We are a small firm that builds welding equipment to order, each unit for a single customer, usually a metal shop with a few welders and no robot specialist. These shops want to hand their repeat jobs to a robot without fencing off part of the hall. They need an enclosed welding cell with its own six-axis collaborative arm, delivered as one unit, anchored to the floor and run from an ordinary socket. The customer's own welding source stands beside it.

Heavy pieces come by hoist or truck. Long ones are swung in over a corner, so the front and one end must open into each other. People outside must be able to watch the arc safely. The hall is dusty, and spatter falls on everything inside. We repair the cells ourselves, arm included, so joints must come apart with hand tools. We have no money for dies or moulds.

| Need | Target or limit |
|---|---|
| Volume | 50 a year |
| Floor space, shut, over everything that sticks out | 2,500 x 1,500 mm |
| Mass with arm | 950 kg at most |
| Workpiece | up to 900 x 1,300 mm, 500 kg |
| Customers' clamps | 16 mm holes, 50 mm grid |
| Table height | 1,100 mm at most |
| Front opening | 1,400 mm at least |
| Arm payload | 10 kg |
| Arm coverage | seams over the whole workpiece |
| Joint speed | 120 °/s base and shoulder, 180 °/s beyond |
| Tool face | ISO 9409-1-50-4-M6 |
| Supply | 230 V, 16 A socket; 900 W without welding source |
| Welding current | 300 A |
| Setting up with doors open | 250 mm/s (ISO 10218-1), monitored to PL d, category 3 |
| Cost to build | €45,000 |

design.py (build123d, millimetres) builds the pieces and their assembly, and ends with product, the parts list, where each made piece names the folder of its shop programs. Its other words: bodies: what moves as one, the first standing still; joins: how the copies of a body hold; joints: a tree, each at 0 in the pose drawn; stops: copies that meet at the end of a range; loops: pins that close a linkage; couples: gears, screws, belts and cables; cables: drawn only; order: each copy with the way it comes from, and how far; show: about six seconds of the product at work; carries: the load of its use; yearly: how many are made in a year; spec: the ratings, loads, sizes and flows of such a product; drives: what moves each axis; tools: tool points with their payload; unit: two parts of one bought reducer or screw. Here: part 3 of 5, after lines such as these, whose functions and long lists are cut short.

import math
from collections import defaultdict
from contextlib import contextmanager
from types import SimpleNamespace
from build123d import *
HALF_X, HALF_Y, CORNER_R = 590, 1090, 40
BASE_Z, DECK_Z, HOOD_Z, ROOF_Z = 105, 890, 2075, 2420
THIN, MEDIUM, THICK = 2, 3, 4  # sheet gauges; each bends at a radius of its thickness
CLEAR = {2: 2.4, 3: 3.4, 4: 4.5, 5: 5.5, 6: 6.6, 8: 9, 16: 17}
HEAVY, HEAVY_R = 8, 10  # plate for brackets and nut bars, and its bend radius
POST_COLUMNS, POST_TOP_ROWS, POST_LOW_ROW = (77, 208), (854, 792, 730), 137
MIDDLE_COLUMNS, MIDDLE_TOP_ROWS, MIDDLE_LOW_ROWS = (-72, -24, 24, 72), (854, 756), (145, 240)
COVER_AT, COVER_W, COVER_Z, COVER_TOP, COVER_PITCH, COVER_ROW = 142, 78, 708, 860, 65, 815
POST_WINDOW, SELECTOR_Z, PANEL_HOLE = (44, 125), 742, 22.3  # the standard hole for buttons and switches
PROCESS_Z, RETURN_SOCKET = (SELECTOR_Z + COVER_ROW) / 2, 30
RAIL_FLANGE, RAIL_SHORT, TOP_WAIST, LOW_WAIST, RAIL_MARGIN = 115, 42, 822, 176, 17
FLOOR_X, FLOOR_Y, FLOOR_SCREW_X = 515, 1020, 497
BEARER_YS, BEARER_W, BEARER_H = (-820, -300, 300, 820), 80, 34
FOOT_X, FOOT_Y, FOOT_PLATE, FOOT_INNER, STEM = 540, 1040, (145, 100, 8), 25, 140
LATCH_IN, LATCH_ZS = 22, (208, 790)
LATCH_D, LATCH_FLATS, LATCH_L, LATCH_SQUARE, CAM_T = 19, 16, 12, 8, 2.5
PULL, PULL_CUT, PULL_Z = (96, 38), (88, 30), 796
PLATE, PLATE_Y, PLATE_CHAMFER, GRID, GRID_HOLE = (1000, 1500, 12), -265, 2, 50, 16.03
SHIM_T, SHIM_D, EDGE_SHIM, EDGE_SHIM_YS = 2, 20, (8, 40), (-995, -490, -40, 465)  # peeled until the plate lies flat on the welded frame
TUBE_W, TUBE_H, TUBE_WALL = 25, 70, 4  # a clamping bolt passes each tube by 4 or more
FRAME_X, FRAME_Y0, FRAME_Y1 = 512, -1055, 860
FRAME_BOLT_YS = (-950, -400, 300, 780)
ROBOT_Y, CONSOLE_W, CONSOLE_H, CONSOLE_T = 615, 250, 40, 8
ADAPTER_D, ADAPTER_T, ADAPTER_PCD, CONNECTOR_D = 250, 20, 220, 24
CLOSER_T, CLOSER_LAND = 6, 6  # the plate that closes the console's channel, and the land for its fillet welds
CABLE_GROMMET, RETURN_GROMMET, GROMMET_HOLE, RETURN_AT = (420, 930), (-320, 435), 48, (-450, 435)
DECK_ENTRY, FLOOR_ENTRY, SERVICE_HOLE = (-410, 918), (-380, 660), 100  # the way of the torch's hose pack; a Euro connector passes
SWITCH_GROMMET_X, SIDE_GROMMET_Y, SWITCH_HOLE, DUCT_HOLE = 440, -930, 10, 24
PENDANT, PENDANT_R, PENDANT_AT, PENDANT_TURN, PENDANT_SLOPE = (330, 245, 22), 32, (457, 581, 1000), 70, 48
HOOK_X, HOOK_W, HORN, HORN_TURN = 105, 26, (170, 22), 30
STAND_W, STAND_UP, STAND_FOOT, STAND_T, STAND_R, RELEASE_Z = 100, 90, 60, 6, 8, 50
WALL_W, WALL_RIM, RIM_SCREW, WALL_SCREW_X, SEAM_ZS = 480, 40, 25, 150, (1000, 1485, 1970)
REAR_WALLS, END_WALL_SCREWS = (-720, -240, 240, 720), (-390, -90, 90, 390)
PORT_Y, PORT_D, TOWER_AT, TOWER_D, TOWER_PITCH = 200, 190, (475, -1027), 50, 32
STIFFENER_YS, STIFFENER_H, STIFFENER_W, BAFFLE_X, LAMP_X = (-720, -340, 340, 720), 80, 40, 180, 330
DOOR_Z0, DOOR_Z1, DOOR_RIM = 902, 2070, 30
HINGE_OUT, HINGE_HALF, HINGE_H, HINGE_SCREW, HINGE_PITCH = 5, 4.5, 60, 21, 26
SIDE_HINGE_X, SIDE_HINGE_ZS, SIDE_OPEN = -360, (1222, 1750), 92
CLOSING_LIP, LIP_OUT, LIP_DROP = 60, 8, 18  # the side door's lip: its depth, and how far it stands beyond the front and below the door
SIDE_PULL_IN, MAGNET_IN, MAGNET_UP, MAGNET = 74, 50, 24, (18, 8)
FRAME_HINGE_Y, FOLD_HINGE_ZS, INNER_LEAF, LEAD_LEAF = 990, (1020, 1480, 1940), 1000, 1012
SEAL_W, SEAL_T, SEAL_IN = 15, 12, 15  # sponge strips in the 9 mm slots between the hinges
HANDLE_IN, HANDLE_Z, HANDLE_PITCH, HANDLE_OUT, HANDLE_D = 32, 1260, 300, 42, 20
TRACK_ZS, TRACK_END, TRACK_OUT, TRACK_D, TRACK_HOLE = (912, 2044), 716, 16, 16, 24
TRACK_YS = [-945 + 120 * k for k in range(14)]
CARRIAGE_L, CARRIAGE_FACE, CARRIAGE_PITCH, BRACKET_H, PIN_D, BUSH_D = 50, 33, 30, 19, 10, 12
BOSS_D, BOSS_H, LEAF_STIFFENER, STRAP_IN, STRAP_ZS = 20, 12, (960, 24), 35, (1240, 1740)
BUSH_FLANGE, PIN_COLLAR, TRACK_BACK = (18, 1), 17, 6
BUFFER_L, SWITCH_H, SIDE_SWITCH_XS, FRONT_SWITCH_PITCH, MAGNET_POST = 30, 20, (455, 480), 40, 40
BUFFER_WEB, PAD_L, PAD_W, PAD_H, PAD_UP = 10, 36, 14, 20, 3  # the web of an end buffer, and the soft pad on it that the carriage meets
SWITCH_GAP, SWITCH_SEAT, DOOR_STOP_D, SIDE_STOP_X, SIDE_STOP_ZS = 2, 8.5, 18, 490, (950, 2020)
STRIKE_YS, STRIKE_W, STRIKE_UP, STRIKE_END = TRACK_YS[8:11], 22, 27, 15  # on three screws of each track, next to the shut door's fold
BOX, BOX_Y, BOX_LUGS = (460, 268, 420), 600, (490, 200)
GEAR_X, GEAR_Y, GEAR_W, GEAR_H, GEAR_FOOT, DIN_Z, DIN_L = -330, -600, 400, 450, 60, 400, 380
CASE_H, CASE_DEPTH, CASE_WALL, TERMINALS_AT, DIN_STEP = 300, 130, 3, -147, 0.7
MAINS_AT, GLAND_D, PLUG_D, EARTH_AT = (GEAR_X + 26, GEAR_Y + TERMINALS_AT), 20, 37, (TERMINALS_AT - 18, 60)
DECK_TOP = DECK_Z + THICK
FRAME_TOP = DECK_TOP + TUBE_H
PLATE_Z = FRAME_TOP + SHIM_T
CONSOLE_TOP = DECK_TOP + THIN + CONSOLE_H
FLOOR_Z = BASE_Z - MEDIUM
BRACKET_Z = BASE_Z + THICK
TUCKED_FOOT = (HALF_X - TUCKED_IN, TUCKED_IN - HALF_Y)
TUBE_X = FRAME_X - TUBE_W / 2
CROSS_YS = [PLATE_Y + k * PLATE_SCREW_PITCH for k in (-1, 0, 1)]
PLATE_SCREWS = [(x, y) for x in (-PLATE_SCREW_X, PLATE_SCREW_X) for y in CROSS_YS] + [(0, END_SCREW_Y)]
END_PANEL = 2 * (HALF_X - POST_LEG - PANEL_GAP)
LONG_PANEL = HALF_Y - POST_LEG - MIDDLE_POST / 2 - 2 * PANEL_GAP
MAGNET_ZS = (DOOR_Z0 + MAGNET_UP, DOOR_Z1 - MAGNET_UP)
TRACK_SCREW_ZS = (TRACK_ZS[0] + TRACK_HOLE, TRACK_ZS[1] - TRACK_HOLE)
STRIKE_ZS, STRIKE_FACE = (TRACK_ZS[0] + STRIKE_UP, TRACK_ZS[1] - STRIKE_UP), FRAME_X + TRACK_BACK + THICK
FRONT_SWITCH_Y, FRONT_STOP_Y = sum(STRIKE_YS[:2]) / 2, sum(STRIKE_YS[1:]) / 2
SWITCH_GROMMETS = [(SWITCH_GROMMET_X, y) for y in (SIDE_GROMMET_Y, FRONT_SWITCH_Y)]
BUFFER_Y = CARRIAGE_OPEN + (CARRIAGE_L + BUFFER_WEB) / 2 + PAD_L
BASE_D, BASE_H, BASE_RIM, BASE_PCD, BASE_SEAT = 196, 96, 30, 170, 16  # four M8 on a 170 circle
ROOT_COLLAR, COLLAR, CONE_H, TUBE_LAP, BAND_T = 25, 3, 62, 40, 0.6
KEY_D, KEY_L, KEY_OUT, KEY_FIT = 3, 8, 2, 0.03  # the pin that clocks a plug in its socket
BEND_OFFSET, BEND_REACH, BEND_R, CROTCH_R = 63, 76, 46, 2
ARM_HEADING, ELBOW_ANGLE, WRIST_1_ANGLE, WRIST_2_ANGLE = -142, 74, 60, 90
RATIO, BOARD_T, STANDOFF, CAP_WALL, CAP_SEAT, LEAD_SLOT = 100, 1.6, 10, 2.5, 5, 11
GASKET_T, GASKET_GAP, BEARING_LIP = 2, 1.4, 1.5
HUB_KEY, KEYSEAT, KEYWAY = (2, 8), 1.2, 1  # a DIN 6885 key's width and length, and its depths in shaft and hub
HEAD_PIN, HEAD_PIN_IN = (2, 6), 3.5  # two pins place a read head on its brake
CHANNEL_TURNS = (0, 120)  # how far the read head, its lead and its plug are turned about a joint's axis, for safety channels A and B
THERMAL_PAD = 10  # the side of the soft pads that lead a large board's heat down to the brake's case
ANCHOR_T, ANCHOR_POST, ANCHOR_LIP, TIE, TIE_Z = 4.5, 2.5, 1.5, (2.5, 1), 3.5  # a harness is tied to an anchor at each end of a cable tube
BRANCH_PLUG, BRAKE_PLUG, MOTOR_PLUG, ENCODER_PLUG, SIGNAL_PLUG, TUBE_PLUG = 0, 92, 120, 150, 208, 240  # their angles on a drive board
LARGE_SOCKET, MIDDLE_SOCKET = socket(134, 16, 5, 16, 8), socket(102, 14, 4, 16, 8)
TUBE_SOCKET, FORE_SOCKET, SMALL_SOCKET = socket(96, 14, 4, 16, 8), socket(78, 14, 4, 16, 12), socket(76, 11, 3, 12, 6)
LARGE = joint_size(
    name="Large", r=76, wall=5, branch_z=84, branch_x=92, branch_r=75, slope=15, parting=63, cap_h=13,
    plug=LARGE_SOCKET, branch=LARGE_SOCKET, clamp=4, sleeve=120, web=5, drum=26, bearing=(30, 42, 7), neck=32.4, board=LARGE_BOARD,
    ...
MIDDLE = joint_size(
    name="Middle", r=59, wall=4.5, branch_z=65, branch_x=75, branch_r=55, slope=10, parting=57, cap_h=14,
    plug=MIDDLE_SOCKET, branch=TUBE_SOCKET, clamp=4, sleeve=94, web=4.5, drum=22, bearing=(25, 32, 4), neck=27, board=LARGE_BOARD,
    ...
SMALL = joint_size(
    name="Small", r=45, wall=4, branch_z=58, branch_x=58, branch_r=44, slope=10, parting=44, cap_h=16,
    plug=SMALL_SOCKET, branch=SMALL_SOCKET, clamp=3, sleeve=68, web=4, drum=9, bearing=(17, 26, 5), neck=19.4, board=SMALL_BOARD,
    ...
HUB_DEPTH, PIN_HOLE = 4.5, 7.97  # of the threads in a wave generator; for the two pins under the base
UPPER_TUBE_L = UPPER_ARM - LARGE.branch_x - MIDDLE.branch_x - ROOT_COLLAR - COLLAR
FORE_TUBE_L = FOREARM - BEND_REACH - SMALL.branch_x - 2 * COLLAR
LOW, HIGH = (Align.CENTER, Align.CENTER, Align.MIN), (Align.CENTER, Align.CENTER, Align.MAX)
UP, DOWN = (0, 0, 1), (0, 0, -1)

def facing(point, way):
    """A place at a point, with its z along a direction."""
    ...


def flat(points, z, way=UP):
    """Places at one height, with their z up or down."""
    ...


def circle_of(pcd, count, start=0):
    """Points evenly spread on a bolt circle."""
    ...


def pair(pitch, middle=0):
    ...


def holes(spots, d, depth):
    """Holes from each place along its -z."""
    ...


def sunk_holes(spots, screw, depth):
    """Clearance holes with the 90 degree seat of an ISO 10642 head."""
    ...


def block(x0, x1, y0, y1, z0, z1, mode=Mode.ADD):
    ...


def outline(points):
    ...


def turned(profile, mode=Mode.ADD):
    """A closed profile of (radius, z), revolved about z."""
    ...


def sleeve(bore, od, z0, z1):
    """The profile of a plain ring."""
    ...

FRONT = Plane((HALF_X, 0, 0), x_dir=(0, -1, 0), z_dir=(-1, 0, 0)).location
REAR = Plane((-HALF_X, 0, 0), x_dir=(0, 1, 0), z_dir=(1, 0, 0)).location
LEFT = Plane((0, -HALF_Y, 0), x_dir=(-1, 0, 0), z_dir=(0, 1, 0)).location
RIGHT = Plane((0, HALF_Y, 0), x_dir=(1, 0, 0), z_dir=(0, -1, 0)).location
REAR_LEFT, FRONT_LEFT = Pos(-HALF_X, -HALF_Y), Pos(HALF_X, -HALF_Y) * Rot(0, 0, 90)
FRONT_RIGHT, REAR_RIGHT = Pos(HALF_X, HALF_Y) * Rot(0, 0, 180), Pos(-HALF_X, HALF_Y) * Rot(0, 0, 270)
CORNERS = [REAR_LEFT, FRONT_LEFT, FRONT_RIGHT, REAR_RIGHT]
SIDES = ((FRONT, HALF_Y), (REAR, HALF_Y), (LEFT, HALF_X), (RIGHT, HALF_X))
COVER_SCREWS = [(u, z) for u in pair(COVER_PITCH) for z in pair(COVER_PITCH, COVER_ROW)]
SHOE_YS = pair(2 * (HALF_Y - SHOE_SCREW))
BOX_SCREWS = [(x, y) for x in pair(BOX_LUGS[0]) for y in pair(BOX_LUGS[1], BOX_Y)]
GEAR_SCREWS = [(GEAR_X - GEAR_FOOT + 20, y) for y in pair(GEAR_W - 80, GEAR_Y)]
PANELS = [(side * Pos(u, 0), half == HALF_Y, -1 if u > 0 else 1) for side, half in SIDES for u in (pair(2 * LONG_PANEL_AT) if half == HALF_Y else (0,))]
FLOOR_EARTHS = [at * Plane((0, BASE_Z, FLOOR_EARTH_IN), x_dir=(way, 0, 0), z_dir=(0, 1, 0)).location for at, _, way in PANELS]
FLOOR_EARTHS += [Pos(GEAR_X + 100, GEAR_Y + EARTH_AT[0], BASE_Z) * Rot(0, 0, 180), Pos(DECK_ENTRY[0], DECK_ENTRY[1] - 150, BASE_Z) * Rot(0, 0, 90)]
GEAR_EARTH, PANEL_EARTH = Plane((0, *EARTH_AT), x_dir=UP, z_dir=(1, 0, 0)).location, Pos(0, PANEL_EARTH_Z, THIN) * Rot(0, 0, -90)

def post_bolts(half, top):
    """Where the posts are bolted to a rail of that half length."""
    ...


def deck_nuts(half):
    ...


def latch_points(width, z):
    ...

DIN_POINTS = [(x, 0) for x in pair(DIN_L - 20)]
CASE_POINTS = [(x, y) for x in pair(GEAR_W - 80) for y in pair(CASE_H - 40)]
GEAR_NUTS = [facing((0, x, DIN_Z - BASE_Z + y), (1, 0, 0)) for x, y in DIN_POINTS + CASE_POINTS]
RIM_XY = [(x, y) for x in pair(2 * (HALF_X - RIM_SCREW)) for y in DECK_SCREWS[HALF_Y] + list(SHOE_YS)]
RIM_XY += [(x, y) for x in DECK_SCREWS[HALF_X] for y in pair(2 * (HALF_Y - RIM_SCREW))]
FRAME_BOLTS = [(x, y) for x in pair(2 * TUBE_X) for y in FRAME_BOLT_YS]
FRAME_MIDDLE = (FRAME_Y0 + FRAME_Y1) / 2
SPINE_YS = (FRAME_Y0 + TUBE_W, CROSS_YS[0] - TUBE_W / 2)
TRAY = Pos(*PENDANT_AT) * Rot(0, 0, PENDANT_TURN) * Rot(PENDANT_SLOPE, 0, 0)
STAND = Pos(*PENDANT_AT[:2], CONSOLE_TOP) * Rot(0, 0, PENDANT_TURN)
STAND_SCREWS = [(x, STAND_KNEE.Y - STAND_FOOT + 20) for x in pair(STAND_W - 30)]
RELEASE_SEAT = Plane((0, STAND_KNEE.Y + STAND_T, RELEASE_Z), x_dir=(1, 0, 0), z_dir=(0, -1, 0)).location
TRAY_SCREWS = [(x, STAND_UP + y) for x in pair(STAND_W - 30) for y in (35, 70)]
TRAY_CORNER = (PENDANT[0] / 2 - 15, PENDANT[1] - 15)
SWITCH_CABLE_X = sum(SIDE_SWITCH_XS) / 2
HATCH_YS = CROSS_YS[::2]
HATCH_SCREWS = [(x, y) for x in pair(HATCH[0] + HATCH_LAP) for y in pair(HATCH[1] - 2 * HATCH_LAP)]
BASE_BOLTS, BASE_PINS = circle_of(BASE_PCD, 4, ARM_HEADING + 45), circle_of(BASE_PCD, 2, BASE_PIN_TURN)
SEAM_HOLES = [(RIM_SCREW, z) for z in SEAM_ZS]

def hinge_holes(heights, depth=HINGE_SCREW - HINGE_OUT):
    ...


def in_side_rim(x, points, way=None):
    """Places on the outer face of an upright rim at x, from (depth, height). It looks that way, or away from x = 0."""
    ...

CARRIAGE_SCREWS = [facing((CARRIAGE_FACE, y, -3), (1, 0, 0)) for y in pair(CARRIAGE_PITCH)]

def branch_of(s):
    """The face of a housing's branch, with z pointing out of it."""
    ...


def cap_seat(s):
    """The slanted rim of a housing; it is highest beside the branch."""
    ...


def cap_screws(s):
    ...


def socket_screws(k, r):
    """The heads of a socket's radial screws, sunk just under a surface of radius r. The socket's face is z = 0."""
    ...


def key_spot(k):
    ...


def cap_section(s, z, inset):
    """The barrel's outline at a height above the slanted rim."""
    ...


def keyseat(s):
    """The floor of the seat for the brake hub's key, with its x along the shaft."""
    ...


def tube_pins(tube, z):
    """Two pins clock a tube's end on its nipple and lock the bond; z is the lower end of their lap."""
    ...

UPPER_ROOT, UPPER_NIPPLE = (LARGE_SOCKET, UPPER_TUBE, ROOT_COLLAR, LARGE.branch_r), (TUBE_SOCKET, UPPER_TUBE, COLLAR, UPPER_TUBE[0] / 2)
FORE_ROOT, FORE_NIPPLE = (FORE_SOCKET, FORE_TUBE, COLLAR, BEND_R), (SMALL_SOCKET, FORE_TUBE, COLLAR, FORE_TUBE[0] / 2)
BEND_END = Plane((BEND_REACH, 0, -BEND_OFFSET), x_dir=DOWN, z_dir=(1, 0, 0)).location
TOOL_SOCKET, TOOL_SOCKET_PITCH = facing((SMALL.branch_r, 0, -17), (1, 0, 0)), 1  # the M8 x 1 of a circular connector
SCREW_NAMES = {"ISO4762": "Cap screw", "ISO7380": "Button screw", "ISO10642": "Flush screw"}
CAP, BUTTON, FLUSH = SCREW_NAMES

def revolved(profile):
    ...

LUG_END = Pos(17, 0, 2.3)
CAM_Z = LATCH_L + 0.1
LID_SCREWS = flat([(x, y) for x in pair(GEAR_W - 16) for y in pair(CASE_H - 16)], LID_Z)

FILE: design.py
def make_din_unit(width, height, depth):
    """Two sprung catches clip round the lips of an EN 60715 rail."""
    with BuildPart() as unit:
        block(*pair(width), *pair(height), 4.5, depth)
        half = [(17.6, 4.5), (16.9, 6.2), (16.9, 6.5), (17.55, 6.5), (17.55, 24), (16.5, 24), (16.5, 7.5)]
        extrude(Plane.YZ * outline(half + [(-y, z) for y, z in half[::-1]]), width / 2, both=True, mode=Mode.SUBTRACT)
        for y in pair(39):
            block(*pair(width), *pair(1, y), 4.5, 24, Mode.SUBTRACT)
        for y in pair(height):
            block(*pair(width), *pair(height / 3, y), DIN_STEP * depth, depth, Mode.SUBTRACT)
    return unit.part


CONNECTOR_DROP = ADAPTER_T + 30


def make_base_connector():
    """Screwed into the adapter plate from below, so that it is changed with the arm in place."""
    r, under = CONNECTOR_D / 2, -ADAPTER_T
    return revolved([(0, -CONNECTOR_DROP), (r - 2, -CONNECTOR_DROP), (r - 2, under - 4), (r + 4, under - 4), (r + 4, under), (r, under), (r, under + 14),
                     (r - 2, under + 14), (r - 2, 30), (0, 30)])


def make_pendant_stop():
    """On the pendant's far edge."""
    return revolved([(0, 0), (8, 0), (8, 14), (15, 16), (15, 24), (12, 28), (0, 29)])


def make_pendant():
    width, height, t = PENDANT
    with BuildPart() as pendant:
        with BuildSketch():
            with Locations((0, height / 2 - THICK)):
                RectangleRounded(width, height, PENDANT_R)
        extrude(amount=t)
        fillet(pendant.edges().group_by(Axis.Z)[-1], 8)
        fillet(pendant.edges().group_by(Axis.Z)[0], 4)
    return pendant.part


TOWER_BASE, TOWER_RING, TOWER_LENS, TOWER_CAP = 25, 14, 28, 36


def make_tower_base():
    with BuildPart() as base:
        turned([(0, 0), (TOWER_D / 2 + 1, 0), (TOWER_D / 2 + 1, 4), (TOWER_D / 2, 8), (TOWER_D / 2, TOWER_BASE), (0, TOWER_BASE)])
        holes(flat([(x, 0) for x in pair(TOWER_PITCH)], 0, DOWN), 4, 12)
    return base.part


def make_tower_tier(height):
    r = TOWER_D / 2
    return revolved([(0, 0), (r - 0.5, 0), (r, 0.5), (r, height - 0.5), (r - 0.5, height), (0, height)])


def make_lamp():
    with BuildPart() as lamp:
        block(-20, 20, *pair(2 * STIFFENER_YS[2] - 50), -28, 0)
        block(-12, 12, *pair(2 * STIFFENER_YS[2] + 20), -THIN, 0)
        holes(flat([(0, y) for y in STIFFENER_YS[1:3]], 0), CLEAR[4], THIN)
    return lamp.part


def make_port_collar():
    r = PORT_D / 2 - 0.2
    return revolved([(r - 1, -50), (r, -50), (r, 0), (r + 5, 0), (r + 5, 1), (r - 1, 1)])


def track_neck(width):
    """The web that carries the round track on its flat, as a strip in the section."""
    with BuildSketch() as neck:
        with Locations(Location((TRACK_OUT - 6.5, 6.5), -45)):
            Rectangle(18.4, width)
    return neck.sketch


FLUSH_YS = [y for y in TRACK_YS if y not in STRIKE_YS]

def track_seats(way, ys, x=TRACK_BACK):
    """Places on a track's row of screws."""
    return [facing((x, way * y, TRACK_HOLE), (1, 0, 0)) for y in ys]


def make_track(way):
    """A size 16 round track on a flat back. way is -1 for the upper one, which is turned over."""
    with BuildPart() as track:
        with BuildSketch(Plane.XZ.offset(-way * FRAME_Y0)) as section:
            with Locations((TRACK_OUT, 0)):
                Circle(TRACK_D / 2)
            with Locations((TRACK_BACK / 2, TRACK_HOLE - 2)):
                Rectangle(TRACK_BACK, 24)
            add(track_neck(4))
        extrude(section.sketch, TRACK_END - FRAME_Y0, dir=(0, way, 0))
        sunk_holes(track_seats(way, FLUSH_YS), 6, TRACK_BACK)
        holes(track_seats(way, [*STRIKE_YS, BUFFER_Y]), CLEAR[6], TRACK_BACK)
        # For the switch's cable
        holes(track_seats(way, [FRONT_SWITCH_Y]), SWITCH_HOLE + 3, TRACK_BACK)
    return track.part


def make_carriage():
    with BuildPart() as carriage:
        with BuildSketch(Plane.XZ) as section:
            Polygon((3, -14), (CARRIAGE_FACE, -14), (CARRIAGE_FACE, 14), (11, 14), (3, 4), align=None)
            with Locations((TRACK_OUT, 0)):
                Circle(TRACK_D / 2 + 0.1, mode=Mode.SUBTRACT)
            add(track_neck(7), mode=Mode.SUBTRACT)
        extrude(section.sketch, CARRIAGE_L / 2, both=True)
        holes(CARRIAGE_SCREWS, 5, 7.5)
    return carriage.part


def pad_section():
    """Covers the end of a carriage, beside the round track."""
    with BuildSketch(Plane.XZ) as section:
        with Locations((CARRIAGE_FACE - PAD_W / 2, PAD_UP)):
            Rectangle(PAD_W, PAD_H)
        with Locations((TRACK_OUT, 0)):
            Circle(TRACK_D / 2 + 1, mode=Mode.SUBTRACT)
    return section.sketch


def make_buffer():
    """Its web backs the pad, and its foot on the round track keeps it from turning about its screw."""
    with BuildPart() as buffer:
        block(TRACK_BACK, 24, *pair(BUFFER_L), 13.5, TRACK_HOLE + 10)
        block(11, TRACK_OUT + 2, *pair(BUFFER_L), TRACK_D / 2 + 0.1, 13.5)
        block(TRACK_OUT, CARRIAGE_FACE, *pair(BUFFER_WEB), TRACK_D / 2 + 2, 18)
        extrude(pad_section(), BUFFER_WEB / 2, both=True)
        holes([facing((24, 0, TRACK_HOLE), (1, 0, 0))], CLEAR[6], 18)
    return buffer.part


def make_buffer_pad():
    """Takes the blow of the opening door. It fits either side of the web."""
    with BuildPart() as pad:
        extrude(pad_section(), PAD_L / 2, both=True)
    return pad.part


def make_bush():
    """Its flange lies on the boss, at z = 0."""
    flange, t = BUSH_FLANGE
    return revolved([(PIN_D / 2, t - BOSS_H), (BUSH_D / 2, t - BOSS_H), (BUSH_D / 2, 0), (flange / 2, 0), (flange / 2, t), (PIN_D / 2, t)])


def make_door_seal(length):
    """Drawn at its free thickness; the shut door squeezes it by 25%."""
    with BuildPart() as seal:
        block(SEAL_IN, SEAL_IN + SEAL_W, HINGE_HALF - SEAL_T, HINGE_HALF, *pair(length))
    return seal.part


SIDE_STOP_L, FRONT_STOP_L = HALF_Y + FRAME_Y0 - THIN, HALF_X - THIN - STRIKE_FACE


def make_side_door_stop():
    """Its rubber face takes the door's blow, and the magnet behind it holds the door's skin. Face and body are one piece"""
    r = DOOR_STOP_D / 2
    return revolved([(0, -10), (3, -10), (3, 0), (r, 0), (r, SIDE_STOP_L - 1), (r - 1, SIDE_STOP_L), (0, SIDE_STOP_L)])


def make_front_door_stop():
    """The same on the inner leaf, near the fold; it meets a strike, and holds to it."""
    r = DOOR_STOP_D / 2
    return revolved([(0, 12), (3, 12), (3, 0), (r, 0), (r, FRONT_STOP_L - 1), (r - 1, FRONT_STOP_L), (0, FRONT_STOP_L)])


def hinge_screws(side):
    return [facing((HINGE_SCREW, side * 0.5, z), (0, -side, 0)) for z in pair(HINGE_PITCH)]


def make_hinge_half(side):
    """side 1 is the wing, with the pin and the outer knuckles; -1 is the leaf. Drawn shut, with both along x."""
    knuckles = [(-HINGE_H / 2, -10.1), (10.1, HINGE_H / 2)] if side > 0 else [(-10, 10)]
    with BuildPart() as half:
        block(HINGE_HALF + 0.5, HINGE_SCREW + 11, side * 0.5, side * HINGE_HALF, *pair(HINGE_H))
        for z0, z1 in knuckles:
            block(0, HINGE_HALF + 1, side * 0.5, side * HINGE_HALF, z0, z1)
            with Locations((0, 0, z0)):
                Cylinder(HINGE_HALF - 0.05, z1 - z0, align=LOW)
        Cylinder(2.5 if side > 0 else 2.55, 22, mode=Mode.ADD if side > 0 else Mode.SUBTRACT)
        sunk_holes(hinge_screws(side), 5, HINGE_HALF)
    return half.part


def make_bow_handle():
    y = HANDLE_PITCH / 2
    with BuildPart() as handle:
        with BuildLine() as path:
            FilletPolyline((0, -y, 0), (0, -y, -HANDLE_OUT), (0, y, -HANDLE_OUT), (0, y, 0), radius=24)
        with BuildSketch():
            with Locations((0, -y)):
                Circle(HANDLE_D / 2)
        sweep(path=path.line)
        holes(flat([(0, -y), (0, y)], 0), 6, 14)
    return handle.part


def make_door_magnet():
    d, height = MAGNET
    return revolved([(2, 0), (d / 2, 0), (d / 2, height), (0, height), (0, height - 1), (2, height - 1)])


SIDE_SWITCH_DEPTH = HALF_Y + FRAME_Y0 - THIN - MAGNET[1] - SWITCH_GAP
FRONT_SWITCH_DEPTH = HALF_X - STRIKE_FACE - THIN - MAGNET_POST - MAGNET[1] - SWITCH_GAP


def make_door_switch(x0, x1, depth, screws):
    """A coded safety switch; the shut door's magnet stays clear of its face."""
    with BuildPart() as switch:
        block(x0, x1, *pair(SWITCH_H), 0, depth)
        holes(flat([(x, 0) for x in screws], depth), 9, depth - SWITCH_SEAT)
        holes(flat([(x, 0) for x in screws], SWITCH_SEAT), CLEAR[4], SWITCH_SEAT)
    return switch.part


def make_side_door_switch():
    return make_door_switch(SIDE_SWITCH_XS[0] - 12, HALF_X + LIP_OUT - MAGNET_IN + 12, SIDE_SWITCH_DEPTH, SIDE_SWITCH_XS)


def make_front_door_switch():
    return make_door_switch(*pair(FRONT_SWITCH_PITCH + 20), FRONT_SWITCH_DEPTH, pair(FRONT_SWITCH_PITCH))


def make_reducer_housing(s):
    """The flexspline's side of a hollow strain wave unit, with the outer ring of its crossed roller bearing."""
    g = s.gear
    with BuildPart() as body:
        turned([(g.out / 2 + 0.3, 4), (g.body / 2, 4), (g.body / 2, g.seat - g.flange), (g.od / 2, g.seat - g.flange), (g.od / 2, g.seat), (g.body / 2, g.seat),
                (g.body / 2, g.body_end), (g.hub / 2 + 0.3, g.body_end), (g.hub / 2 + 0.3, 14.2), (g.out / 2 + 0.3, 14.2)])
        holes(flat(circle_of(g.pcd, 12, 15), g.seat), CLEAR[g.screw], g.flange)
    return body.part


def make_reducer_output(s):
    with BuildPart() as output:
        turned(sleeve(s.gear.bore, s.gear.out, 0, 14))
        holes(flat(circle_of(s.gear.out_pcd, 12), 0, DOWN), s.gear.out_screw, s.gear.out_depth)
    return output.part


def make_wave_generator(s):
    with BuildPart() as shaft:
        turned(sleeve(s.gear.bore, s.gear.hub, 14.2, s.gear.end))
        holes(flat(circle_of(s.gear.hub_pcd, 6), s.gear.end), s.gear.hub_screw, HUB_DEPTH)
    return shaft.part


def make_stator(s):
    """The stack with its end windings."""
    m, z0 = s.motor, s.stack_z
    z1, outer, coil, inner = z0 + m.stack, m.od / 2, m.od / 2 - m.rim - 1, m.inner / 2
    return revolved([(inner, z0), (inner + 1, z0), (inner + 2, z0 - m.overhang), (coil - 1, z0 - m.overhang), (coil, z0), (outer, z0), (outer, z1), (coil, z1),
                     (coil, s.coil_top), (inner + 1, s.coil_top), (inner + 1, z1), (inner, z1)])


def make_rotor(s):
    return revolved(sleeve(s.motor.bore, s.motor.inner - 1.2, s.stack_z, s.stack_z + s.motor.stack))


def make_bearing_ring(sizes, inner):
    bore, od, width = sizes
    play = 0 if inner else 0.02
    back, race, ball, half = (bore if inner else od) / 2, (bore + 0.32 * (od - bore)) / 2 + play, 0.12 * (od - bore), 0.2 * width + play
    low, high = pair(2 * half, width / 2)
    return revolved([(back, 0), (race, 0), (race, low), (race + ball, low), (race + ball, high), (race, high), (race, width), (back, width)])


def make_wave_washer(s):
    """Three waves, drawn at their working height."""
    w = s.washer
    wave = (w.high - w.t) / 2
    turns = [math.radians(10 * k) for k in range(36)]
    edges = [Edge.make_spline([(d / 2 * math.cos(a), d / 2 * math.sin(a), wave + wave * math.cos(3 * a)) for a in turns], periodic=True) for d in (w.bore, w.od)]
    with BuildPart() as washer:
        extrude(Face.make_surface_from_curves(*edges), amount=w.t, dir=UP)
    return washer.part


def head_screws(s):
    return [(-s.ring_d / 2 - 4, y) for y in pair(6)]


def head_pins(s):
    return [(-s.ring_d / 2 - 4, y) for y in pair(14)]


def for_both_heads(points, z):
    return [Rot(0, 0, turn) * spot for turn in CHANNEL_TURNS for spot in flat(points, z)]


def make_brake(s):
    """Coil, springs, armature and friction disc in one case."""
    b, bore, room = s.brake, s.bearing[0] / 2 + 1.7, s.bearing[0] / 2 + 5.5
    with BuildPart() as brake:
        turned([(room, 0), (b.d / 2 - 0.4, 0), (b.d / 2, 0.4), (b.d / 2, b.h), (bore, b.h), (bore, b.h - 4), (room, b.h - 4)])
        holes(flat(circle_of(b.pcd, 3, 90), b.h), CLEAR[b.screw], b.h)
        holes(flat(circle_of(s.board.pcd, 3, 60), b.h), 3, 7)
        holes(for_both_heads(head_screws(s), b.h), 2, 5.5)
        holes(for_both_heads(head_pins(s), b.h), HEAD_PIN[0] - KEY_FIT, HEAD_PIN_IN)
    return brake.part


def make_brake_hub(s):
    """The friction disc slides on its square, which has the keyway in a corner; its slit necks lie between the bearing's inner ring and the encoder ring."""
    bore, width, (low, high) = s.bearing[0], HUB_KEY[0] + KEY_FIT, s.hub_square
    necks = (s.washer_z - s.brake_z, s.brake.h + MOTOR_RING[0])
    with BuildPart() as hub:
        turned(sleeve(bore, s.neck, *necks))
        block(0, s.neck, *pair(width), *necks, Mode.SUBTRACT)
        with BuildSketch(Plane.XY.offset(low)):
            Rectangle(bore + 5, bore + 5, rotation=45)
            Circle(bore / 2 + 5.2, mode=Mode.INTERSECT)
            Circle(bore / 2, mode=Mode.SUBTRACT)
            with Locations((bore / 2, 0)):
                Rectangle(2 * KEYWAY, width, mode=Mode.SUBTRACT)
        extrude(amount=high - low)
    return hub.part


def make_hub_key():
    width, length = HUB_KEY
    with BuildPart() as key:
        with BuildSketch():
            SlotOverall(length, width)
        extrude(amount=width)
        chamfer(key.edges().filter_by(Plane.XY), 0.2)
    return key.part


def puller_threads(s, z):
    return flat(circle_of(s.ring_d - 5, 2), z)


def encoder_ring(s, bore, z0, z1):
    """Bonded against a shoulder with a retaining compound that lets go when warm; two M2 threads take a puller."""
    with BuildPart() as ring:
        turned(sleeve(bore, s.ring_d, z0, z1))
        holes(puller_threads(s, z1), 2, z1 - z0)
    return ring.part


MOTOR_RING, OUTPUT_RING = (1, 3.2), (4.5, 7)


def make_motor_ring(s):
    return encoder_ring(s, s.bearing[0], *MOTOR_RING)


def make_output_ring(s):
    return encoder_ring(s, s.ring_bore, *OUTPUT_RING)


def make_read_head(s):
    with BuildPart() as head:
        block(-s.ring_d / 2 - 8.5, -s.ring_d / 2 + 2, -9, 9, 0, 7)
        Cylinder(s.ring_d / 2 + 0.3, 14, mode=Mode.SUBTRACT)
        holes(flat(head_screws(s), 7), 4.2, 3)
        holes(flat(head_screws(s), 4), CLEAR[2], 4)
        holes(flat(head_pins(s), 0, DOWN), HEAD_PIN[0] + KEY_FIT, HEAD_PIN[1] - HEAD_PIN_IN + 1)
    return head.part


def make_thermal_pad():
    """Drawn as the board squeezes it."""
    with BuildPart() as pad:
        Box(THERMAL_PAD, THERMAL_PAD, STANDOFF, align=LOW)
    return pad.part


def make_seal(s):
    """Its lip is drawn 0.35 into the skirt that it runs in, a squeeze of 15%."""
    r = s.skirt / 2
    return revolved([(r - 2, 2.6), (r - 0.7, 2.6), (r + 0.35, 3.6), (r + 0.35, 4.2), (r - 0.7, 5.4), (r - 2, 5.4)])


def make_cap_gasket(s):
    """Drawn at its free thickness; the cap squeezes it by 30%."""
    with BuildPart() as gasket:
        extrude(Face(cap_section(s, 0, 0).outer_wire(), [cap_section(s, 0, CAP_WALL).outer_wire()]), GASKET_T, dir=UP)
    return gasket.part


def make_standoff(d, flats, length):
    """Its stud points to -z."""
    with BuildPart() as standoff:
        with BuildSketch():
            RegularPolygon(flats / 2, 6, major_radius=False)
        extrude(amount=length)
        Cylinder(d / 2, 6, align=HIGH)
        holes(flat([(0, 0)], length), d, 2 * d)
    return standoff.part


def make_band(r, k):
    """Wound over the radial screws of a socket."""
    return revolved(sleeve(2 * r, 2 * (r + BAND_T), CROTCH_R - k.depth, -0.8))


def make_tool_socket():
    """Screwed through the flange's wall from inside, with its lead and plugs on it."""
    return revolved([(0, -13), (4.5, -13), (4.5, -10.3), (4, -10.3), (4, 2.5), (3.5, 2.5), (3.5, 7), (0, 7)])


# ---------------------------------------------------------------- where everything goes, in the order of assembly

PLACES, BODIES, JOINS, SCREWS = defaultdict(list), defaultdict(list, frame=[]), [], {}
BENCH = [SimpleNamespace(at=Location(), body="frame", steps=[])]
ORDER = BENCH[0].steps


def xyz(v, digits=3):
    return [round(c, digits) + 0 for c in v]


def pointing(at, way=UP):
    """A direction of a place, in the cell's frame."""
    return xyz((at * Pos(*way)).position - at.position, 6)


def place(piece, spot, body=None):
    PLACES[piece].append(BENCH[-1].at * spot)
    copy = f"{piece}-{len(PLACES[piece])}"
    BODIES[body or BENCH[-1].body].append(copy)
    return copy


def step(copies, way, travel, **words):
    BENCH[-1].steps.append({"put": copies, "from": way, "travel": travel, **words})


def put(piece, spots=Location(), way=UP, travel=60, body=None, join=None, alone=False):
    """Places copies, which come from that way of their own place; join is (the copy that holds them, how)."""
    single = isinstance(spots, Location)
    batches, copies = defaultdict(list), []
    for k, spot in enumerate([spots] if single else spots):
        copies.append(place(piece, spot, body))
        batches[tuple(pointing(PLACES[piece][-1], way)), k * alone].append(copies[-1])
    for (direction, _), batch in batches.items():
        step(batch, list(direction), travel)
    if join:
        JOINS.extend([copy, *join] for copy in copies)
    return copies[0] if single else copies


def screw(standard, d, length, spots, body=None, travel=None):
    name = f"{SCREW_NAMES[standard]} M{d}x{length}"
    SCREWS[name] = (standard, d, length)
    return put(name, spots, travel=travel or length + 3, body=body)


@contextmanager
def within(at, body=None):
    """What follows is given in the frame of that place."""
    BENCH.append(SimpleNamespace(at=BENCH[-1].at * at, body=body or BENCH[-1].body, steps=BENCH[-1].steps))
    yield
    BENCH.pop()


@contextmanager
def group(name, at=Location(), way=UP, travel=100, body=None):
    """What follows is built aside, in the frame of that place, and is put in as one."""
    BENCH.append(SimpleNamespace(at=BENCH[-1].at * at, body=body or BENCH[-1].body, steps=[]))
    yield
    done = BENCH.pop()
    BENCH[-1].steps.append({"group": name, "steps": done.steps})
    step(["@" + name], pointing(done.at, way), travel)


def moved(spots, by):
    return [spot * Pos(0, 0, by) for spot in spots]


def behind(spots, depth):
    """The far side of the metal under each place, looking the other way."""
    return [spot * Pos(0, 0, -depth) * Rot(180, 0, 0) for spot in spots]


def outside(points, proud=0):
    """Places on the outer face of a skin."""
    return flat(points, -proud, DOWN)


def weld(a, *others):
    JOINS.extend([a, b, "weld"] for b in others)


def further(*moves):
    """Leads the last step on, out of a corner."""
    last = BENCH[-1].steps[-1]
    last["path"] = [xyz(Vector(last.pop("from")) * last["travel"]), *map(xyz, moves)]
    del last["travel"]


def bolt(spots, grip, *moves):
    for spot in spots:
        screw(BUTTON, 6, 4 * math.ceil(grip / 4) + 8, spot)
        if moves:
            further(*moves)
        put("Lock nut M6", behind([spot], grip), travel=12)
        if moves:
            further(*moves)


def clinch(sheet, d, spots, t):
    """Presses nuts into the far side of a sheet."""
    put(f"Clinch nut M{d}", behind(spots, t), travel=8, join=(sheet, "press"))


def earth_lug(spot):
    """Clamps a lug on a stud, where the coat is masked. Gives the place where the wire leaves, along its x."""
    put("Earth lug", spot, travel=15)
    put("Lock nut M5", spot * Pos(0, 0, 1), travel=15)
    return BENCH[-1].at * spot * LUG_END


def earth_point(sheet, spot, t):
    put("Earth stud", spot * Pos(0, 0, -t), DOWN, 15, join=(sheet, "press"))
    return earth_lug(spot)


STRAPS = defaultdict(list)


def strap_end(name, sheet, edge, into, t, upper, past=(0, DOOR_RIM + 12)):
    """One end of the earth strap beside a hinge line. into: the way from the rim at that edge into the sheet; past: where the strap passes the rim."""
    way, z = -1 if upper else 1, STRAP_ZS[upper]
    lug = earth_point(sheet, Pos(edge + into * STRAP_IN, z, t) * Rot(0, 0, 90 * way), t)
    run = [BENCH[-1].at * Pos(edge + into * past[0], z + way * on, past[1]) for on in (85, 100)]
    STRAPS[name].append((BENCH[-1].body, [spot.position for spot in (lug, lug * Pos(18, 0), *run)]))


# Cabinet: floor, bottom rails and feet
FEET = [(-FOOT_X, -FOOT_Y), (FOOT_X, FOOT_Y), (-FOOT_X, 0), (-FOOT_X, FOOT_Y), (FOOT_X, 0)]
BEARER_BOLTS = flat([(x, y) for x in pair(2 * FLOOR_SCREW_X) for y in BEARER_YS], BRACKET_Z)
put("Floor bearer", [Pos(0, y, FLOOR_Z) for y in BEARER_YS])
with group("floor"):
    cabinet_floor = put("Floor", Pos(0, 0, FLOOR_Z))
    *floor_lugs, main_lug, riser_lug = [earth_point(cabinet_floor, spot, MEDIUM) for spot in FLOOR_EARTHS]
    clinch(cabinet_floor, 6, flat(BOX_SCREWS + GEAR_SCREWS, BASE_Z), MEDIUM)
    put("Floor grommet", Pos(*FLOOR_ENTRY, FLOOR_Z), travel=20)
for side, half in SIDES:
    put("Long bottom rail" if half == HALF_Y else "Short bottom rail", side * Pos(0, 0, THICK), (0, 1, 0))
screw(BUTTON, 8, 25, BEARER_BOLTS)
put("Lock nut M8", behind(BEARER_BOLTS, 2 * THICK + MEDIUM), travel=35)
put("Corner bracket", [corner * Pos(0, 0, BRACKET_Z) for corner in CORNERS])
put("Middle bracket", [Pos(way * HALF_X, 0, BRACKET_Z) * Rot(0, 0, way * 90) for way in (1, -1)])
for k, (x, y) in enumerate(FEET):
    with group(f"foot {k + 1}", Pos(x, y) * Rot(0, 0, 0 if x > 0 else 180), DOWN):
        plate = put("Foot plate" if k < 4 else "Middle foot plate")
        put("Foot stem", Pos(0, 0, STEM + 2), join=(plate, "weld"))
        put("Nut M16", facing((0, 0, BASE_Z), DOWN), DOWN)
with group("tucked foot", Pos(*TUCKED_FOOT), DOWN):
    put("Levelling foot")
    put("Nut M16", facing((0, 0, BRACKET_Z), DOWN), DOWN)
put("Nut M16", flat([*FEET, TUCKED_FOOT], BRACKET_Z + HEAVY))

# Equipment
put("Cable gland", facing((*MAINS_AT, FLOOR_Z), DOWN), travel=15)
put("Gland nut", Pos(*MAINS_AT, BASE_Z), travel=15)
# Only the ends of the 5 m mains cord are drawn
put("Mains plug", facing((MAINS_AT[0] - 120, MAINS_AT[1], PLUG_D / 2), (-1, 0, 0)))
put("Control box", Pos(0, BOX_Y, BASE_Z))
with group("gear plate", Pos(GEAR_X, GEAR_Y, BASE_Z)):
    plate = put("Gear plate")
    gear_lug = earth_point(plate, GEAR_EARTH, MEDIUM)
    clinch(plate, 5, GEAR_NUTS, MEDIUM)
screw(BUTTON, 6, 10, flat(BOX_SCREWS + GEAR_SCREWS, BASE_Z + MEDIUM))
DIN = Plane((GEAR_X + CASE_WALL, GEAR_Y, DIN_Z), x_dir=(0, 1, 0), z_dir=(1, 0, 0)).location
DIN_UNITS = {"Brake chopper": (146, (40, 110, 110)), "Contactor pair": (75, (90, 78, 90)), "Safety relay": (0, (45, 100, 115)), "Power supply": (-57, (50, 120, 110)),
             "Circuit breaker": (-102, (36, 84, 72)), "Terminal row": (TERMINALS_AT, (50, 54, 48))}
with within(DIN):
    put("Gear case")
    screw(BUTTON, 5, 10, flat(CASE_POINTS, 0))
    din_rail = put("DIN rail", travel=CASE_DEPTH)
    screw(BUTTON, 5, 10, flat(DIN_POINTS, 1))
    for unit, (x, size) in DIN_UNITS.items():
        put(unit, Pos(x, 0), travel=CASE_DEPTH, join=(din_rail, "snap"))
    put("Gear lid", travel=20)
    screw(BUTTON, 4, 12, moved(LID_SCREWS, CASE_WALL + 1))

# Posts and top rails
put("Corner post", CORNERS, (-0.7071, -0.7071, 0))
put("Middle post", [FRONT, REAR], DOWN)
for k, (side, half) in enumerate(SIDES):
    with within(side):
        screw(BUTTON, 8, 16, outside(post_bolts(half, top=False)))
        with group(f"top rail {k + 1}", Pos(0, 0, THICK), (0, 1, 0), 200):
            top_rail = put("Long top rail" if half == HALF_Y else "Short top rail")
            clinch(top_rail, 6, deck_nuts(half), THICK)
        put("Corner nut bar", [Pos(way * (half - u), POST_TOP_ROWS[1], 2 * THICK) * Rot(0, 0, 90) for way in (-1, 1) for u in POST_COLUMNS], travel=RAIL_FLANGE + 15)
        put("Middle nut bar", [Pos(0, z, 2 * THICK) for z in MIDDLE_TOP_ROWS if half == HALF_Y], travel=RAIL_FLANGE + 15)
        screw(BUTTON, 8, 16, outside(post_bolts(half, top=True)))


def panel_unit(spot, *pieces, t=THIN, nut="Selector nut"):
    """A button or socket, from outside; spot lies on the panel's outer face, and looks inward."""
    at = spot * Rot(0, 180, 0)
    step([place(piece, at) for piece in pieces], pointing(BENCH[-1].at * at), 60)
    put(nut, spot * Pos(0, 0, t), travel=45)


# Covers, controls and the welding source's sockets
COVERS = [side * Pos(u, 0, -THIN) for side, half in SIDES for u in pair(2 * (half - COVER_AT))]
STOP_COVER, WELDER_COVER = COVERS[1], COVERS[3]
covers = [COVERS[k] for k in (0, 2, 4, 5, 6, 7)]
put("Post cover", covers, DOWN)
with group("welder plate", WELDER_COVER, DOWN):
    put("Welder plate")
    panel_unit(Pos(0, SELECTOR_Z), "Return socket", nut="Return socket nut")
    panel_unit(Pos(0, PROCESS_Z), "Process socket")
    panel_unit(Pos(0, COVER_ROW), "Enable socket")
screw(BUTTON, 4, 8, [cover * spot for cover in (*covers, WELDER_COVER) for spot in outside(COVER_SCREWS)])
with within(STOP_COVER):
    put("Switch plate", way=DOWN)
    step([place(piece, Pos(0, COVER_ROW) * Rot(0, 180, 0)) for piece in ("Stop box", "Stop lid", "Stop button")], [1, 0, 0], 30)
    screw(BUTTON, 4, 12, outside(COVER_SCREWS, 6))
    panel_unit(Pos(0, SELECTOR_Z), "Selector")

# Vented panels. A quarter turn of its insert swings a latch's cam off the rail; the latches are drawn locked and without that joint
panel_lugs = []
for k, (at, long, _) in enumerate(PANELS):
    low, high = [[Pos(*point) for point in latch_points(LONG_PANEL if long else END_PANEL, z)] for z in LATCH_ZS]
    with within(at * Pos(0, 0, THICK - THIN)):
        with group(f"panel {k + 1}", way=DOWN):
            panel = put("Long panel" if long else "End panel")
            panel_lugs.append(earth_point(panel, PANEL_EARTH, THIN))
            put("Recessed pull", Pos(0, PULL_Z), DOWN, join=(panel, "snap"))
            for piece, spot in zip(("Tab latch", "Tab latch", "Latch", "Latch"), low + high):
                step([place(piece, spot), place("Latch insert", spot)], pointing(BENCH[-1].at, DOWN), 20)
            put("Latch nut", moved(low + high, THIN), travel=20)
        put("Latch cam", [spot * Rot(0, 0, 180) for spot in low] + high, travel=140)
        screw(BUTTON, 6, 10, moved(low + high, CAM_Z + CAM_T), travel=140)

# Deck, table frame and plate
with group("table"):
    with within(Pos(0, 0, DECK_TOP + TUBE_H / 2)):
        front = put("Front tube", Pos(TUBE_X, FRAME_MIDDLE))
        ends = put("End tube", [Pos(0, FRAME_Y0 + TUBE_W / 2) * Rot(0, 0, -90), Pos(0, FRAME_Y1 - TUBE_W / 2) * Rot(0, 0, 90)], travel=80)
        rear = put("Rear tube", Pos(-TUBE_X, FRAME_MIDDLE) * Rot(0, 0, 180), travel=80)
        crosses = put("Cross tube", [Pos(0, y) * Rot(0, 0, 90) for y in CROSS_YS], travel=80)
        spine = put("Spine tube", Pos(0, sum(SPINE_YS) / 2), travel=80)
        weld(spine, ends[0], crosses[0])
        console = put("Console", Pos(0, ROBOT_Y, CONSOLE_TOP - DECK_TOP - TUBE_H / 2), travel=80)
        closer = put("Console closer", Pos(0, ROBOT_Y, THIN + CLOSER_LAND - TUBE_H / 2), DOWN)
        weld(console, closer)
        for tube in (front, rear):
            weld(tube, *ends, *crosses, console, closer)
    with within(Plane((DECK_ENTRY[0] + 50, FRAME_Y1, DECK_TOP + TUBE_H / 2), x_dir=(-1, 0, 0), z_dir=(0, 1, 0)).location):
        put("Weld stud", travel=15, join=(ends[1], "weld"))
        table_lug = earth_lug(Pos(0, 0, 1))
    for tube, points in ((rear, FRAME_BOLTS[:len(FRAME_BOLT_YS)]), (front, FRAME_BOLTS[len(FRAME_BOLT_YS):])):
        put("Rivet nut M8", flat(points, DECK_TOP, DOWN), travel=20, join=(tube, "crimp"))
    for tube, spot in zip([*crosses, *crosses, spine], flat(PLATE_SCREWS, FRAME_TOP)):
        put("Rivet nut M8", spot, travel=20, join=(tube, "crimp"))
    put("Rivet nut M6", [facing((FRAME_X, y, TRACK_SCREW_ZS[0]), (1, 0, 0)) for y in (*TRACK_YS, BUFFER_Y)], travel=20, join=(front, "crimp"))
    put("Small grommet", facing((SWITCH_CABLE_X, FRAME_Y0 + TUBE_W - TUBE_WALL, MAGNET_ZS[0]), (0, 1, 0)), travel=20)
    for way in (-1, 1):
        put("Small grommet", facing((TUBE_X + way * (TUBE_W / 2 - TUBE_WALL), FRONT_SWITCH_Y, TRACK_SCREW_ZS[0]), (way, 0, 0)), travel=20)
    with group("deck", way=DOWN):
        put("Deck", Pos(0, 0, DECK_Z))
        put("Grommet", [Pos(x, y, DECK_Z) for x, y in (CABLE_GROMMET, RETURN_GROMMET)])
        put("Service grommet", [Pos(x, y, DECK_Z) for x, y in (DECK_ENTRY, (0, ROBOT_Y))])
        put("Small grommet", [Pos(x, y, DECK_Z) for x, y in SWITCH_GROMMETS])
        put("Hatch cover", [Pos(0, y, DECK_Z - THIN) for y in HATCH_YS], DOWN, 20)
        screw(BUTTON, 6, 10, flat([(x, y + middle) for middle in HATCH_YS for x, y in HATCH_SCREWS], DECK_Z - THIN, DOWN))
    screw(BUTTON, 8, 20, flat(FRAME_BOLTS, DECK_Z, DOWN))
put("Ring shim", flat(PLATE_SCREWS, FRAME_TOP), travel=10)
for tube, way in ((front, 1), (rear, -1)):
    put("Edge shim", [Pos(way * (PLATE[0] - EDGE_SHIM[0]) / 2, y, FRAME_TOP) for y in EDGE_SHIM_YS], travel=10, join=(tube, "glue"))
put("Edge shim", Pos(0, EDGE_SHIM_YS[0], FRAME_TOP), travel=10, join=(spine, "glue"))
RETURN_LUG = Pos(*RETURN_AT, PLATE_Z) * Rot(180, 0, 0)
with group("plate"):
    put("Fixture plate", Pos(0, PLATE_Y, PLATE_Z))
    screw(FLUSH, 8, 25, flat([RETURN_AT], PLATE_Z + PLATE[2]))
    put("Return lug", RETURN_LUG, travel=20)
    put("Lock nut M8", RETURN_LUG * Pos(0, 0, 3), travel=20)
screw(FLUSH, 8, 30, flat(PLATE_SCREWS, PLATE_Z + PLATE[2]))
ROBOT = Pos(0, ROBOT_Y, CONSOLE_TOP + ADAPTER_T)
with within(ROBOT):
    with group("adapter"):
        adapter = put("Adapter plate", Pos(0, 0, -ADAPTER_T))
        put("Base connector", way=DOWN, travel=80)
    screw(FLUSH, 8, 30, flat(circle_of(ADAPTER_PCD, 4, 45), 0))
    put("Base pin", flat(BASE_PINS, -12), travel=25, join=(adapter, "press"))
    put("Robot base", travel=40)
    screw(CAP, 8, 30, flat(BASE_BOLTS, BASE_SEAT))

# The arm's frames. Each joint's z points from its seam into its housing.
FLIP = Rot(180, 0, 0)
J1 = ROBOT * Pos(0, 0, BASE_H) * Rot(0, 0, ARM_HEADING)
J2 = J1 * branch_of(LARGE)

ROOT = J2 * branch_of(LARGE)
UPPER_END, FORE_END = Pos(0, 0, ROOT_COLLAR + UPPER_TUBE_L + COLLAR) * FLIP, Pos(0, 0, FORE_TUBE_L + 2 * COLLAR) * FLIP
J3 = ROOT * UPPER_END * branch_of(MIDDLE).inverse()
BEND = J3 * Rot(0, 0, ELBOW_ANGLE)
FORE = BEND * BEND_END
J4 = FORE * FORE_END * branch_of(SMALL).inverse()
J5 = J4 * Rot(0, 0, WRIST_1_ANGLE) * branch_of(SMALL).inverse()
J6 = J5 * Rot(0, 0, WRIST_2_ANGLE) * branch_of(SMALL).inverse()


def arm_joint(name, size, at, output_at, housing_body, output_body):
    return SimpleNamespace(name=name, size=size, at=at, output_at=output_at, housing=housing_body, output=output_body, rotor=f"{name} rotor")


ARM = [arm_joint("base", LARGE, J1, ROBOT * Pos(0, 0, BASE_H), "turret", "frame"),
       arm_joint("shoulder", LARGE, J2, J2, "upper arm", "turret"),
       arm_joint("elbow", MIDDLE, J3, BEND, "upper arm", "forearm"),
       arm_joint("wrist 1", SMALL, J4, J5 * branch_of(SMALL), "forearm", "wrist link 1"),
       arm_joint("wrist 2", SMALL, J5, J6 * branch_of(SMALL), "wrist link 1", "wrist link 2"),
       arm_joint("wrist 3", SMALL, J6, J6, "wrist link 2", "tool")]


def wind(piece, holder, spot=Location()):
    """Lays a self-adhesive tape on."""
    tape = place(piece, spot)
    BENCH[-1].steps.append({"put": [tape], "in_place": "wound"})
    JOINS.append([tape, holder, "glue"])


def tie_down(piece, at, wire, screw_r, length, body):
    """Screws an anchor on beside the harness, and ties the harness to it."""
    with within(at, body):
        holder = put(piece, travel=20)
        screw(BUTTON, 3, length, flat([(screw_r, 0)], ANCHOR_T))
        tie = place(f"Cable tie {wire}", Location())
        BENCH[-1].steps.append({"put": [tie], "in_place": "tied"})
        JOINS.append([tie, holder, "tie"])


def key_pin(k, plug, at=Location()):
    """Stands out of a plug, and runs into the slot of its socket."""
    put("Key pin", at * key_spot(k) * Pos(0, 0, KEY_OUT - KEY_L), travel=12, join=(plug, "press"))


def bearing(name, z, inner_body, outer_body, way):
    rings = [place(f"{name} inner", Pos(0, 0, z), inner_body), place(f"{name} outer", Pos(0, 0, z), outer_body)]
    step(rings, pointing(BENCH[-1].at, way), 40)
    return rings


def build_joint(j, way):
    """One joint, built up from its reducer, and plugged on from that way of its own frame. Every screw of the arm goes in with thread locker."""
    s, g, n = j.size, j.size.gear, j.size.name
    turn = j.at.inverse() * j.output_at
    with group(f"{j.name} joint", j.at, way, 40, j.housing):
        shell = put(f"{n} housing")
        with group(f"{j.name} drive", way=DOWN, travel=s.board_z + 20):
            j.gearing = [place(f"{n} wave generator", Location(), j.rotor), place(f"{n} reducer output", turn, j.output)]
            step([place(f"{n} reducer", Location()), *j.gearing], pointing(j.at), 20)
            with group(f"{j.name} shaft", travel=60, body=j.rotor):
                shaft = put(f"{n} rotor shaft")
                JOINS.append([bearing(f"{n} tube bearing", g.end, j.output, j.rotor, DOWN)[1], shaft, "press"])
            screw(CAP, g.hub_screw, s.drum + g.hub_screw, flat(circle_of(g.hub_pcd, 6), g.end + s.drum), j.rotor)
            rotor = put(f"{n} rotor", body=j.rotor, join=(shaft, "glue"))
            JOINS.append([bearing(f"{n} bearing", s.back, j.rotor, j.housing, UP)[0], shaft, "press"])
            put("Hub key", keyseat(s), travel=10, body=j.rotor)
            put(f"{n} wave washer", Pos(0, 0, s.washer_z), travel=30)
            with group(f"{j.name} motor"):
                cup = put(f"{n} motor housing")
                j.motor = [put(f"{n} stator", way=DOWN, join=(cup, "glue")), rotor]
            put(f"{n} brake hub", Pos(0, 0, s.brake_z), body=j.rotor, travel=25)
            with group(f"{j.name} brake", Pos(0, 0, s.brake_z), travel=25):
                brake = put(f"{n} brake")
                put("Head pin", for_both_heads(head_pins(s), s.brake.h - HEAD_PIN_IN), travel=10, join=(brake, "press"))
            screw(CAP, s.brake.screw, s.brake.length, flat(circle_of(s.brake.pcd, 3, 90), s.brake_top))
            put(f"{n} motor ring", Pos(0, 0, s.brake_top), body=j.rotor, travel=10, join=(shaft, "glue"))
            put(f"{n} read head", [Pos(0, 0, s.brake_top) * Rot(0, 0, angle) for angle in CHANNEL_TURNS], travel=10)
            screw(CAP, 2, 8, for_both_heads(head_screws(s), s.brake_top + 4))
            put("Standoff", flat(circle_of(s.board.pcd, 3, 60), s.brake_top), travel=10)
            put("Thermal pad", flat(s.board.thermal_pads, s.brake_top), travel=10, join=(brake, "glue"))
        screw(CAP, g.screw, g.length, flat(circle_of(g.pcd, 12, 15), g.seat - g.flange, DOWN))
        with group(f"{j.name} output", turn, DOWN, s.board_z + 10, j.output):
            flange = put(f"{n} output flange")
            tube = put(f"{n} cable tube", travel=20, join=(flange, "glue"))
            key_pin(s.plug, flange)
            # The seal is stretched over the collar
            BENCH[-1].steps.append({"put": [place(f"{n} seal", Location())], "in_place": "opened"})
        screw(CAP, g.out_screw, g.out_length, [turn * spot for spot in flat(circle_of(g.out_pcd, 12), -s.web, DOWN)], j.output)
        put(f"{n} output ring", Pos(0, 0, s.brake_top), body=j.output, travel=40, join=(tube, "glue"))
        put(f"{s.board.name} drive board", Pos(0, 0, s.board_z), travel=40)
        screw(BUTTON, 3, 6, flat(circle_of(s.board.pcd, 3, 60)[1:], s.board_z + BOARD_T))
        # The harness is threaded through the tube before its anchors go on; the board's third screw holds the upper one
        tie_down(f"{s.board.name} board anchor", Pos(0, 0, s.board_z + BOARD_T) * Rot(0, 0, TUBE_PLUG - 180), s.board.wire, s.board.pcd / 2, 10, j.housing)
        tie_down(f"{n} flange anchor", turn * Pos(0, 0, -s.web) * Rot(0, 180, 0), s.board.wire, s.anchor_r, 8, j.output)
    j.shell = shell
    return shell


def bond(piece, sizes, at, tube):
    """Glues a nipple into a tube up to its collar, and pins it."""
    k, section, collar, _ = sizes
    with group(f"{piece.lower()} with pin", at, DOWN, 60):
        plug = put(piece, join=(tube, "glue"))
        key_pin(k, plug)
    put("Key pin", [at * spot * Pos(0, 0, -KEY_L - 0.1) for spot in tube_pins(section, collar)], travel=12, join=(plug, "press"))


BANDS = {}


def lock_socket(at, k, r, body, holder):
    """Drives a socket's radial screws, and covers them with its band."""
    name = f"Band {2 * r}"
    BANDS[name] = (r, k)
    with within(at, body):
        screw(FLUSH, k.screw, k.length, socket_screws(k, r))
        wind(name, holder)


turret = build_joint(ARM[0], UP)
lock_socket(ARM[0].output_at, LARGE_SOCKET, LARGE.branch_r, "frame", "Robot base-1")
shoulder = build_joint(ARM[1], UP)
lock_socket(J2, LARGE_SOCKET, LARGE.branch_r, "turret", turret)
with group("upper arm tube", ROOT, body="upper arm"):
    tube = put("Upper arm tube", Pos(0, 0, ROOT_COLLAR))
    bond("Upper arm root", UPPER_ROOT, Location(), tube)
    put("Root cone", Pos(0, 0, ROOT_COLLAR), travel=UPPER_TUBE_L + 10, join=(tube, "glue"))
    bond("Upper arm nipple", UPPER_NIPPLE, UPPER_END, tube)
lock_socket(ROOT, LARGE_SOCKET, LARGE.branch_r, "upper arm", shoulder)
elbow = build_joint(ARM[2], (-1, 0, 0))
lock_socket(J3 * branch_of(MIDDLE), TUBE_SOCKET, MIDDLE.branch_r, "upper arm", elbow)
bend = put("Elbow bend", BEND, DOWN, 30, "forearm")
lock_socket(BEND, MIDDLE_SOCKET, MIDDLE.r, "forearm", bend)
with group("forearm tube", FORE, body="forearm"):
    tube = put("Forearm tube", Pos(0, 0, COLLAR))
    bond("Forearm root", FORE_ROOT, Location(), tube)
    bond("Forearm nipple", FORE_NIPPLE, FORE_END, tube)
lock_socket(FORE, FORE_SOCKET, BEND_R, "forearm", bend)
for wrist in ARM[3:]:
    shell = build_joint(wrist, (-1, 0, 0))
    lock_socket(wrist.at * branch_of(SMALL), SMALL_SOCKET, SMALL.branch_r, wrist.housing, shell)
with group("tool flange", J6, DOWN, 30, "tool"):
    tool_flange = put("Tool flange")
    put("Tool socket", TOOL_SOCKET, DOWN, 25)
lock_socket(J6, SMALL_SOCKET, SMALL.branch_r, "tool", tool_flange)
# Each harness is led on to the next board as the joints go on. When all are plugged in, and each encoder's zero is stored against its key pin, the caps close the joints.
for j in ARM:
    with within(j.at * cap_seat(j.size), j.housing):
        wind(f"{j.size.name} cap gasket", j.shell)
        put(f"{j.size.name} cap", travel=25)
        screw(FLUSH, 3, 10, flat(cap_screws(j.size), CAP_SEAT))

# Pendant
put("Pendant stand", STAND)
screw(BUTTON, 6, 16, [STAND * spot for spot in flat(STAND_SCREWS, STAND_T)])
panel_unit(STAND * RELEASE_SEAT, "Release button", t=STAND_T)
with within(TRAY):
    with group("tray"):
        tray = put("Pendant tray")
        put("Cord horn", Pos(TRAY_CORNER[0] + 25, TRAY_CORNER[1] + 8, -THICK - HEAVY) * Rot(0, 0, HORN_TURN), DOWN, join=(tray, "weld"))
    screw(BUTTON, 4, 10, flat(TRAY_SCREWS, -THICK - STAND_T, DOWN))
    pendant = place("Teach pendant", Location())
    step([pendant, place("Pendant stop", facing((PENDANT[0] / 2, 150, 9), (1, 0, 0)))], pointing(TRAY, (0, 1, 0)), 40)
    JOINS.append([pendant, tray, "rests"])


# Cabin
def seam(u, edge):
    """The inside of a wall panel's rim, at its bolts."""
    return [Pos(u, 0) * spot for spot in behind(in_side_rim(edge, SEAM_HOLES), THIN)]


def shod(piece, plate="Upright shoe", turn=Location()):
    post = put(piece)
    for z, way in ((DECK_TOP + THICK / 2, -1), (HOOD_Z - THICK / 2, 1)):
        weld(post, put(plate, Pos(0, 0, z) * turn, (turn.inverse() * Pos(0, 0, way)).position, 20))
    return post


WALL_CLIPS = [Plane((WALL_W - THIN, z, RIM_SCREW), x_dir=UP, z_dir=(-1, 0, 0)).location for z in SEAM_ZS]
with group("walls", travel=DECK_Z + 100):
    with group("side door upright", REAR_LEFT):
        side_post, edge = shod("Side door upright", "Long shoe"), HINGE_HALF - SIDE_HINGE_X
        with within(REAR_LEFT.inverse() * LEFT):
            strap_end("side", side_post, edge, 1, MEDIUM, upper=True)
            clinch(side_post, 5, in_side_rim(edge, hinge_holes(SIDE_HINGE_ZS), -1), MEDIUM)
    with group("rear upright", REAR_RIGHT):
        shod("Rear upright", turn=Rot(180, 0, -90))
    with group("front upright", FRONT_RIGHT):
        front_post, edge = shod("Front upright"), -FRAME_HINGE_Y - HINGE_HALF
        with within(FRONT_RIGHT.inverse() * FRONT):
            strap_end("frame", front_post, edge, -1, MEDIUM, upper=True)
            clinch(front_post, 5, in_side_rim(edge, hinge_holes(FOLD_HINGE_ZS), 1), MEDIUM)
    with within(REAR):
        put("Wall panel", [Pos(u, 0) for u in REAR_WALLS], DOWN, alone=True)
        for u in REAR_WALLS:
            bolt(seam(u, WALL_W / 2), THIN + (MEDIUM if u == REAR_WALLS[-1] else THIN))
        bolt(seam(REAR_WALLS[0], -WALL_W / 2), THIN + MEDIUM)
    with within(RIGHT):
        put("End wall", way=DOWN)
        bolt(seam(0, -WALL_W), THIN + MEDIUM)
        put("P-clip", WALL_CLIPS, travel=20)
        bolt(moved(WALL_CLIPS, 2), 2 + THIN + MEDIUM)
SHOE_XY = [(x, y) for x, y in RIM_XY if y in SHOE_YS and (x < 0 or y > 0)] + [(END_WALL_SCREWS[0], RIM_SCREW - HALF_Y)]
WALL_XY = [(x, y) for x, y in RIM_XY if y not in SHOE_YS and (x == RIM_SCREW - HALF_X or y == HALF_Y - RIM_SCREW)]
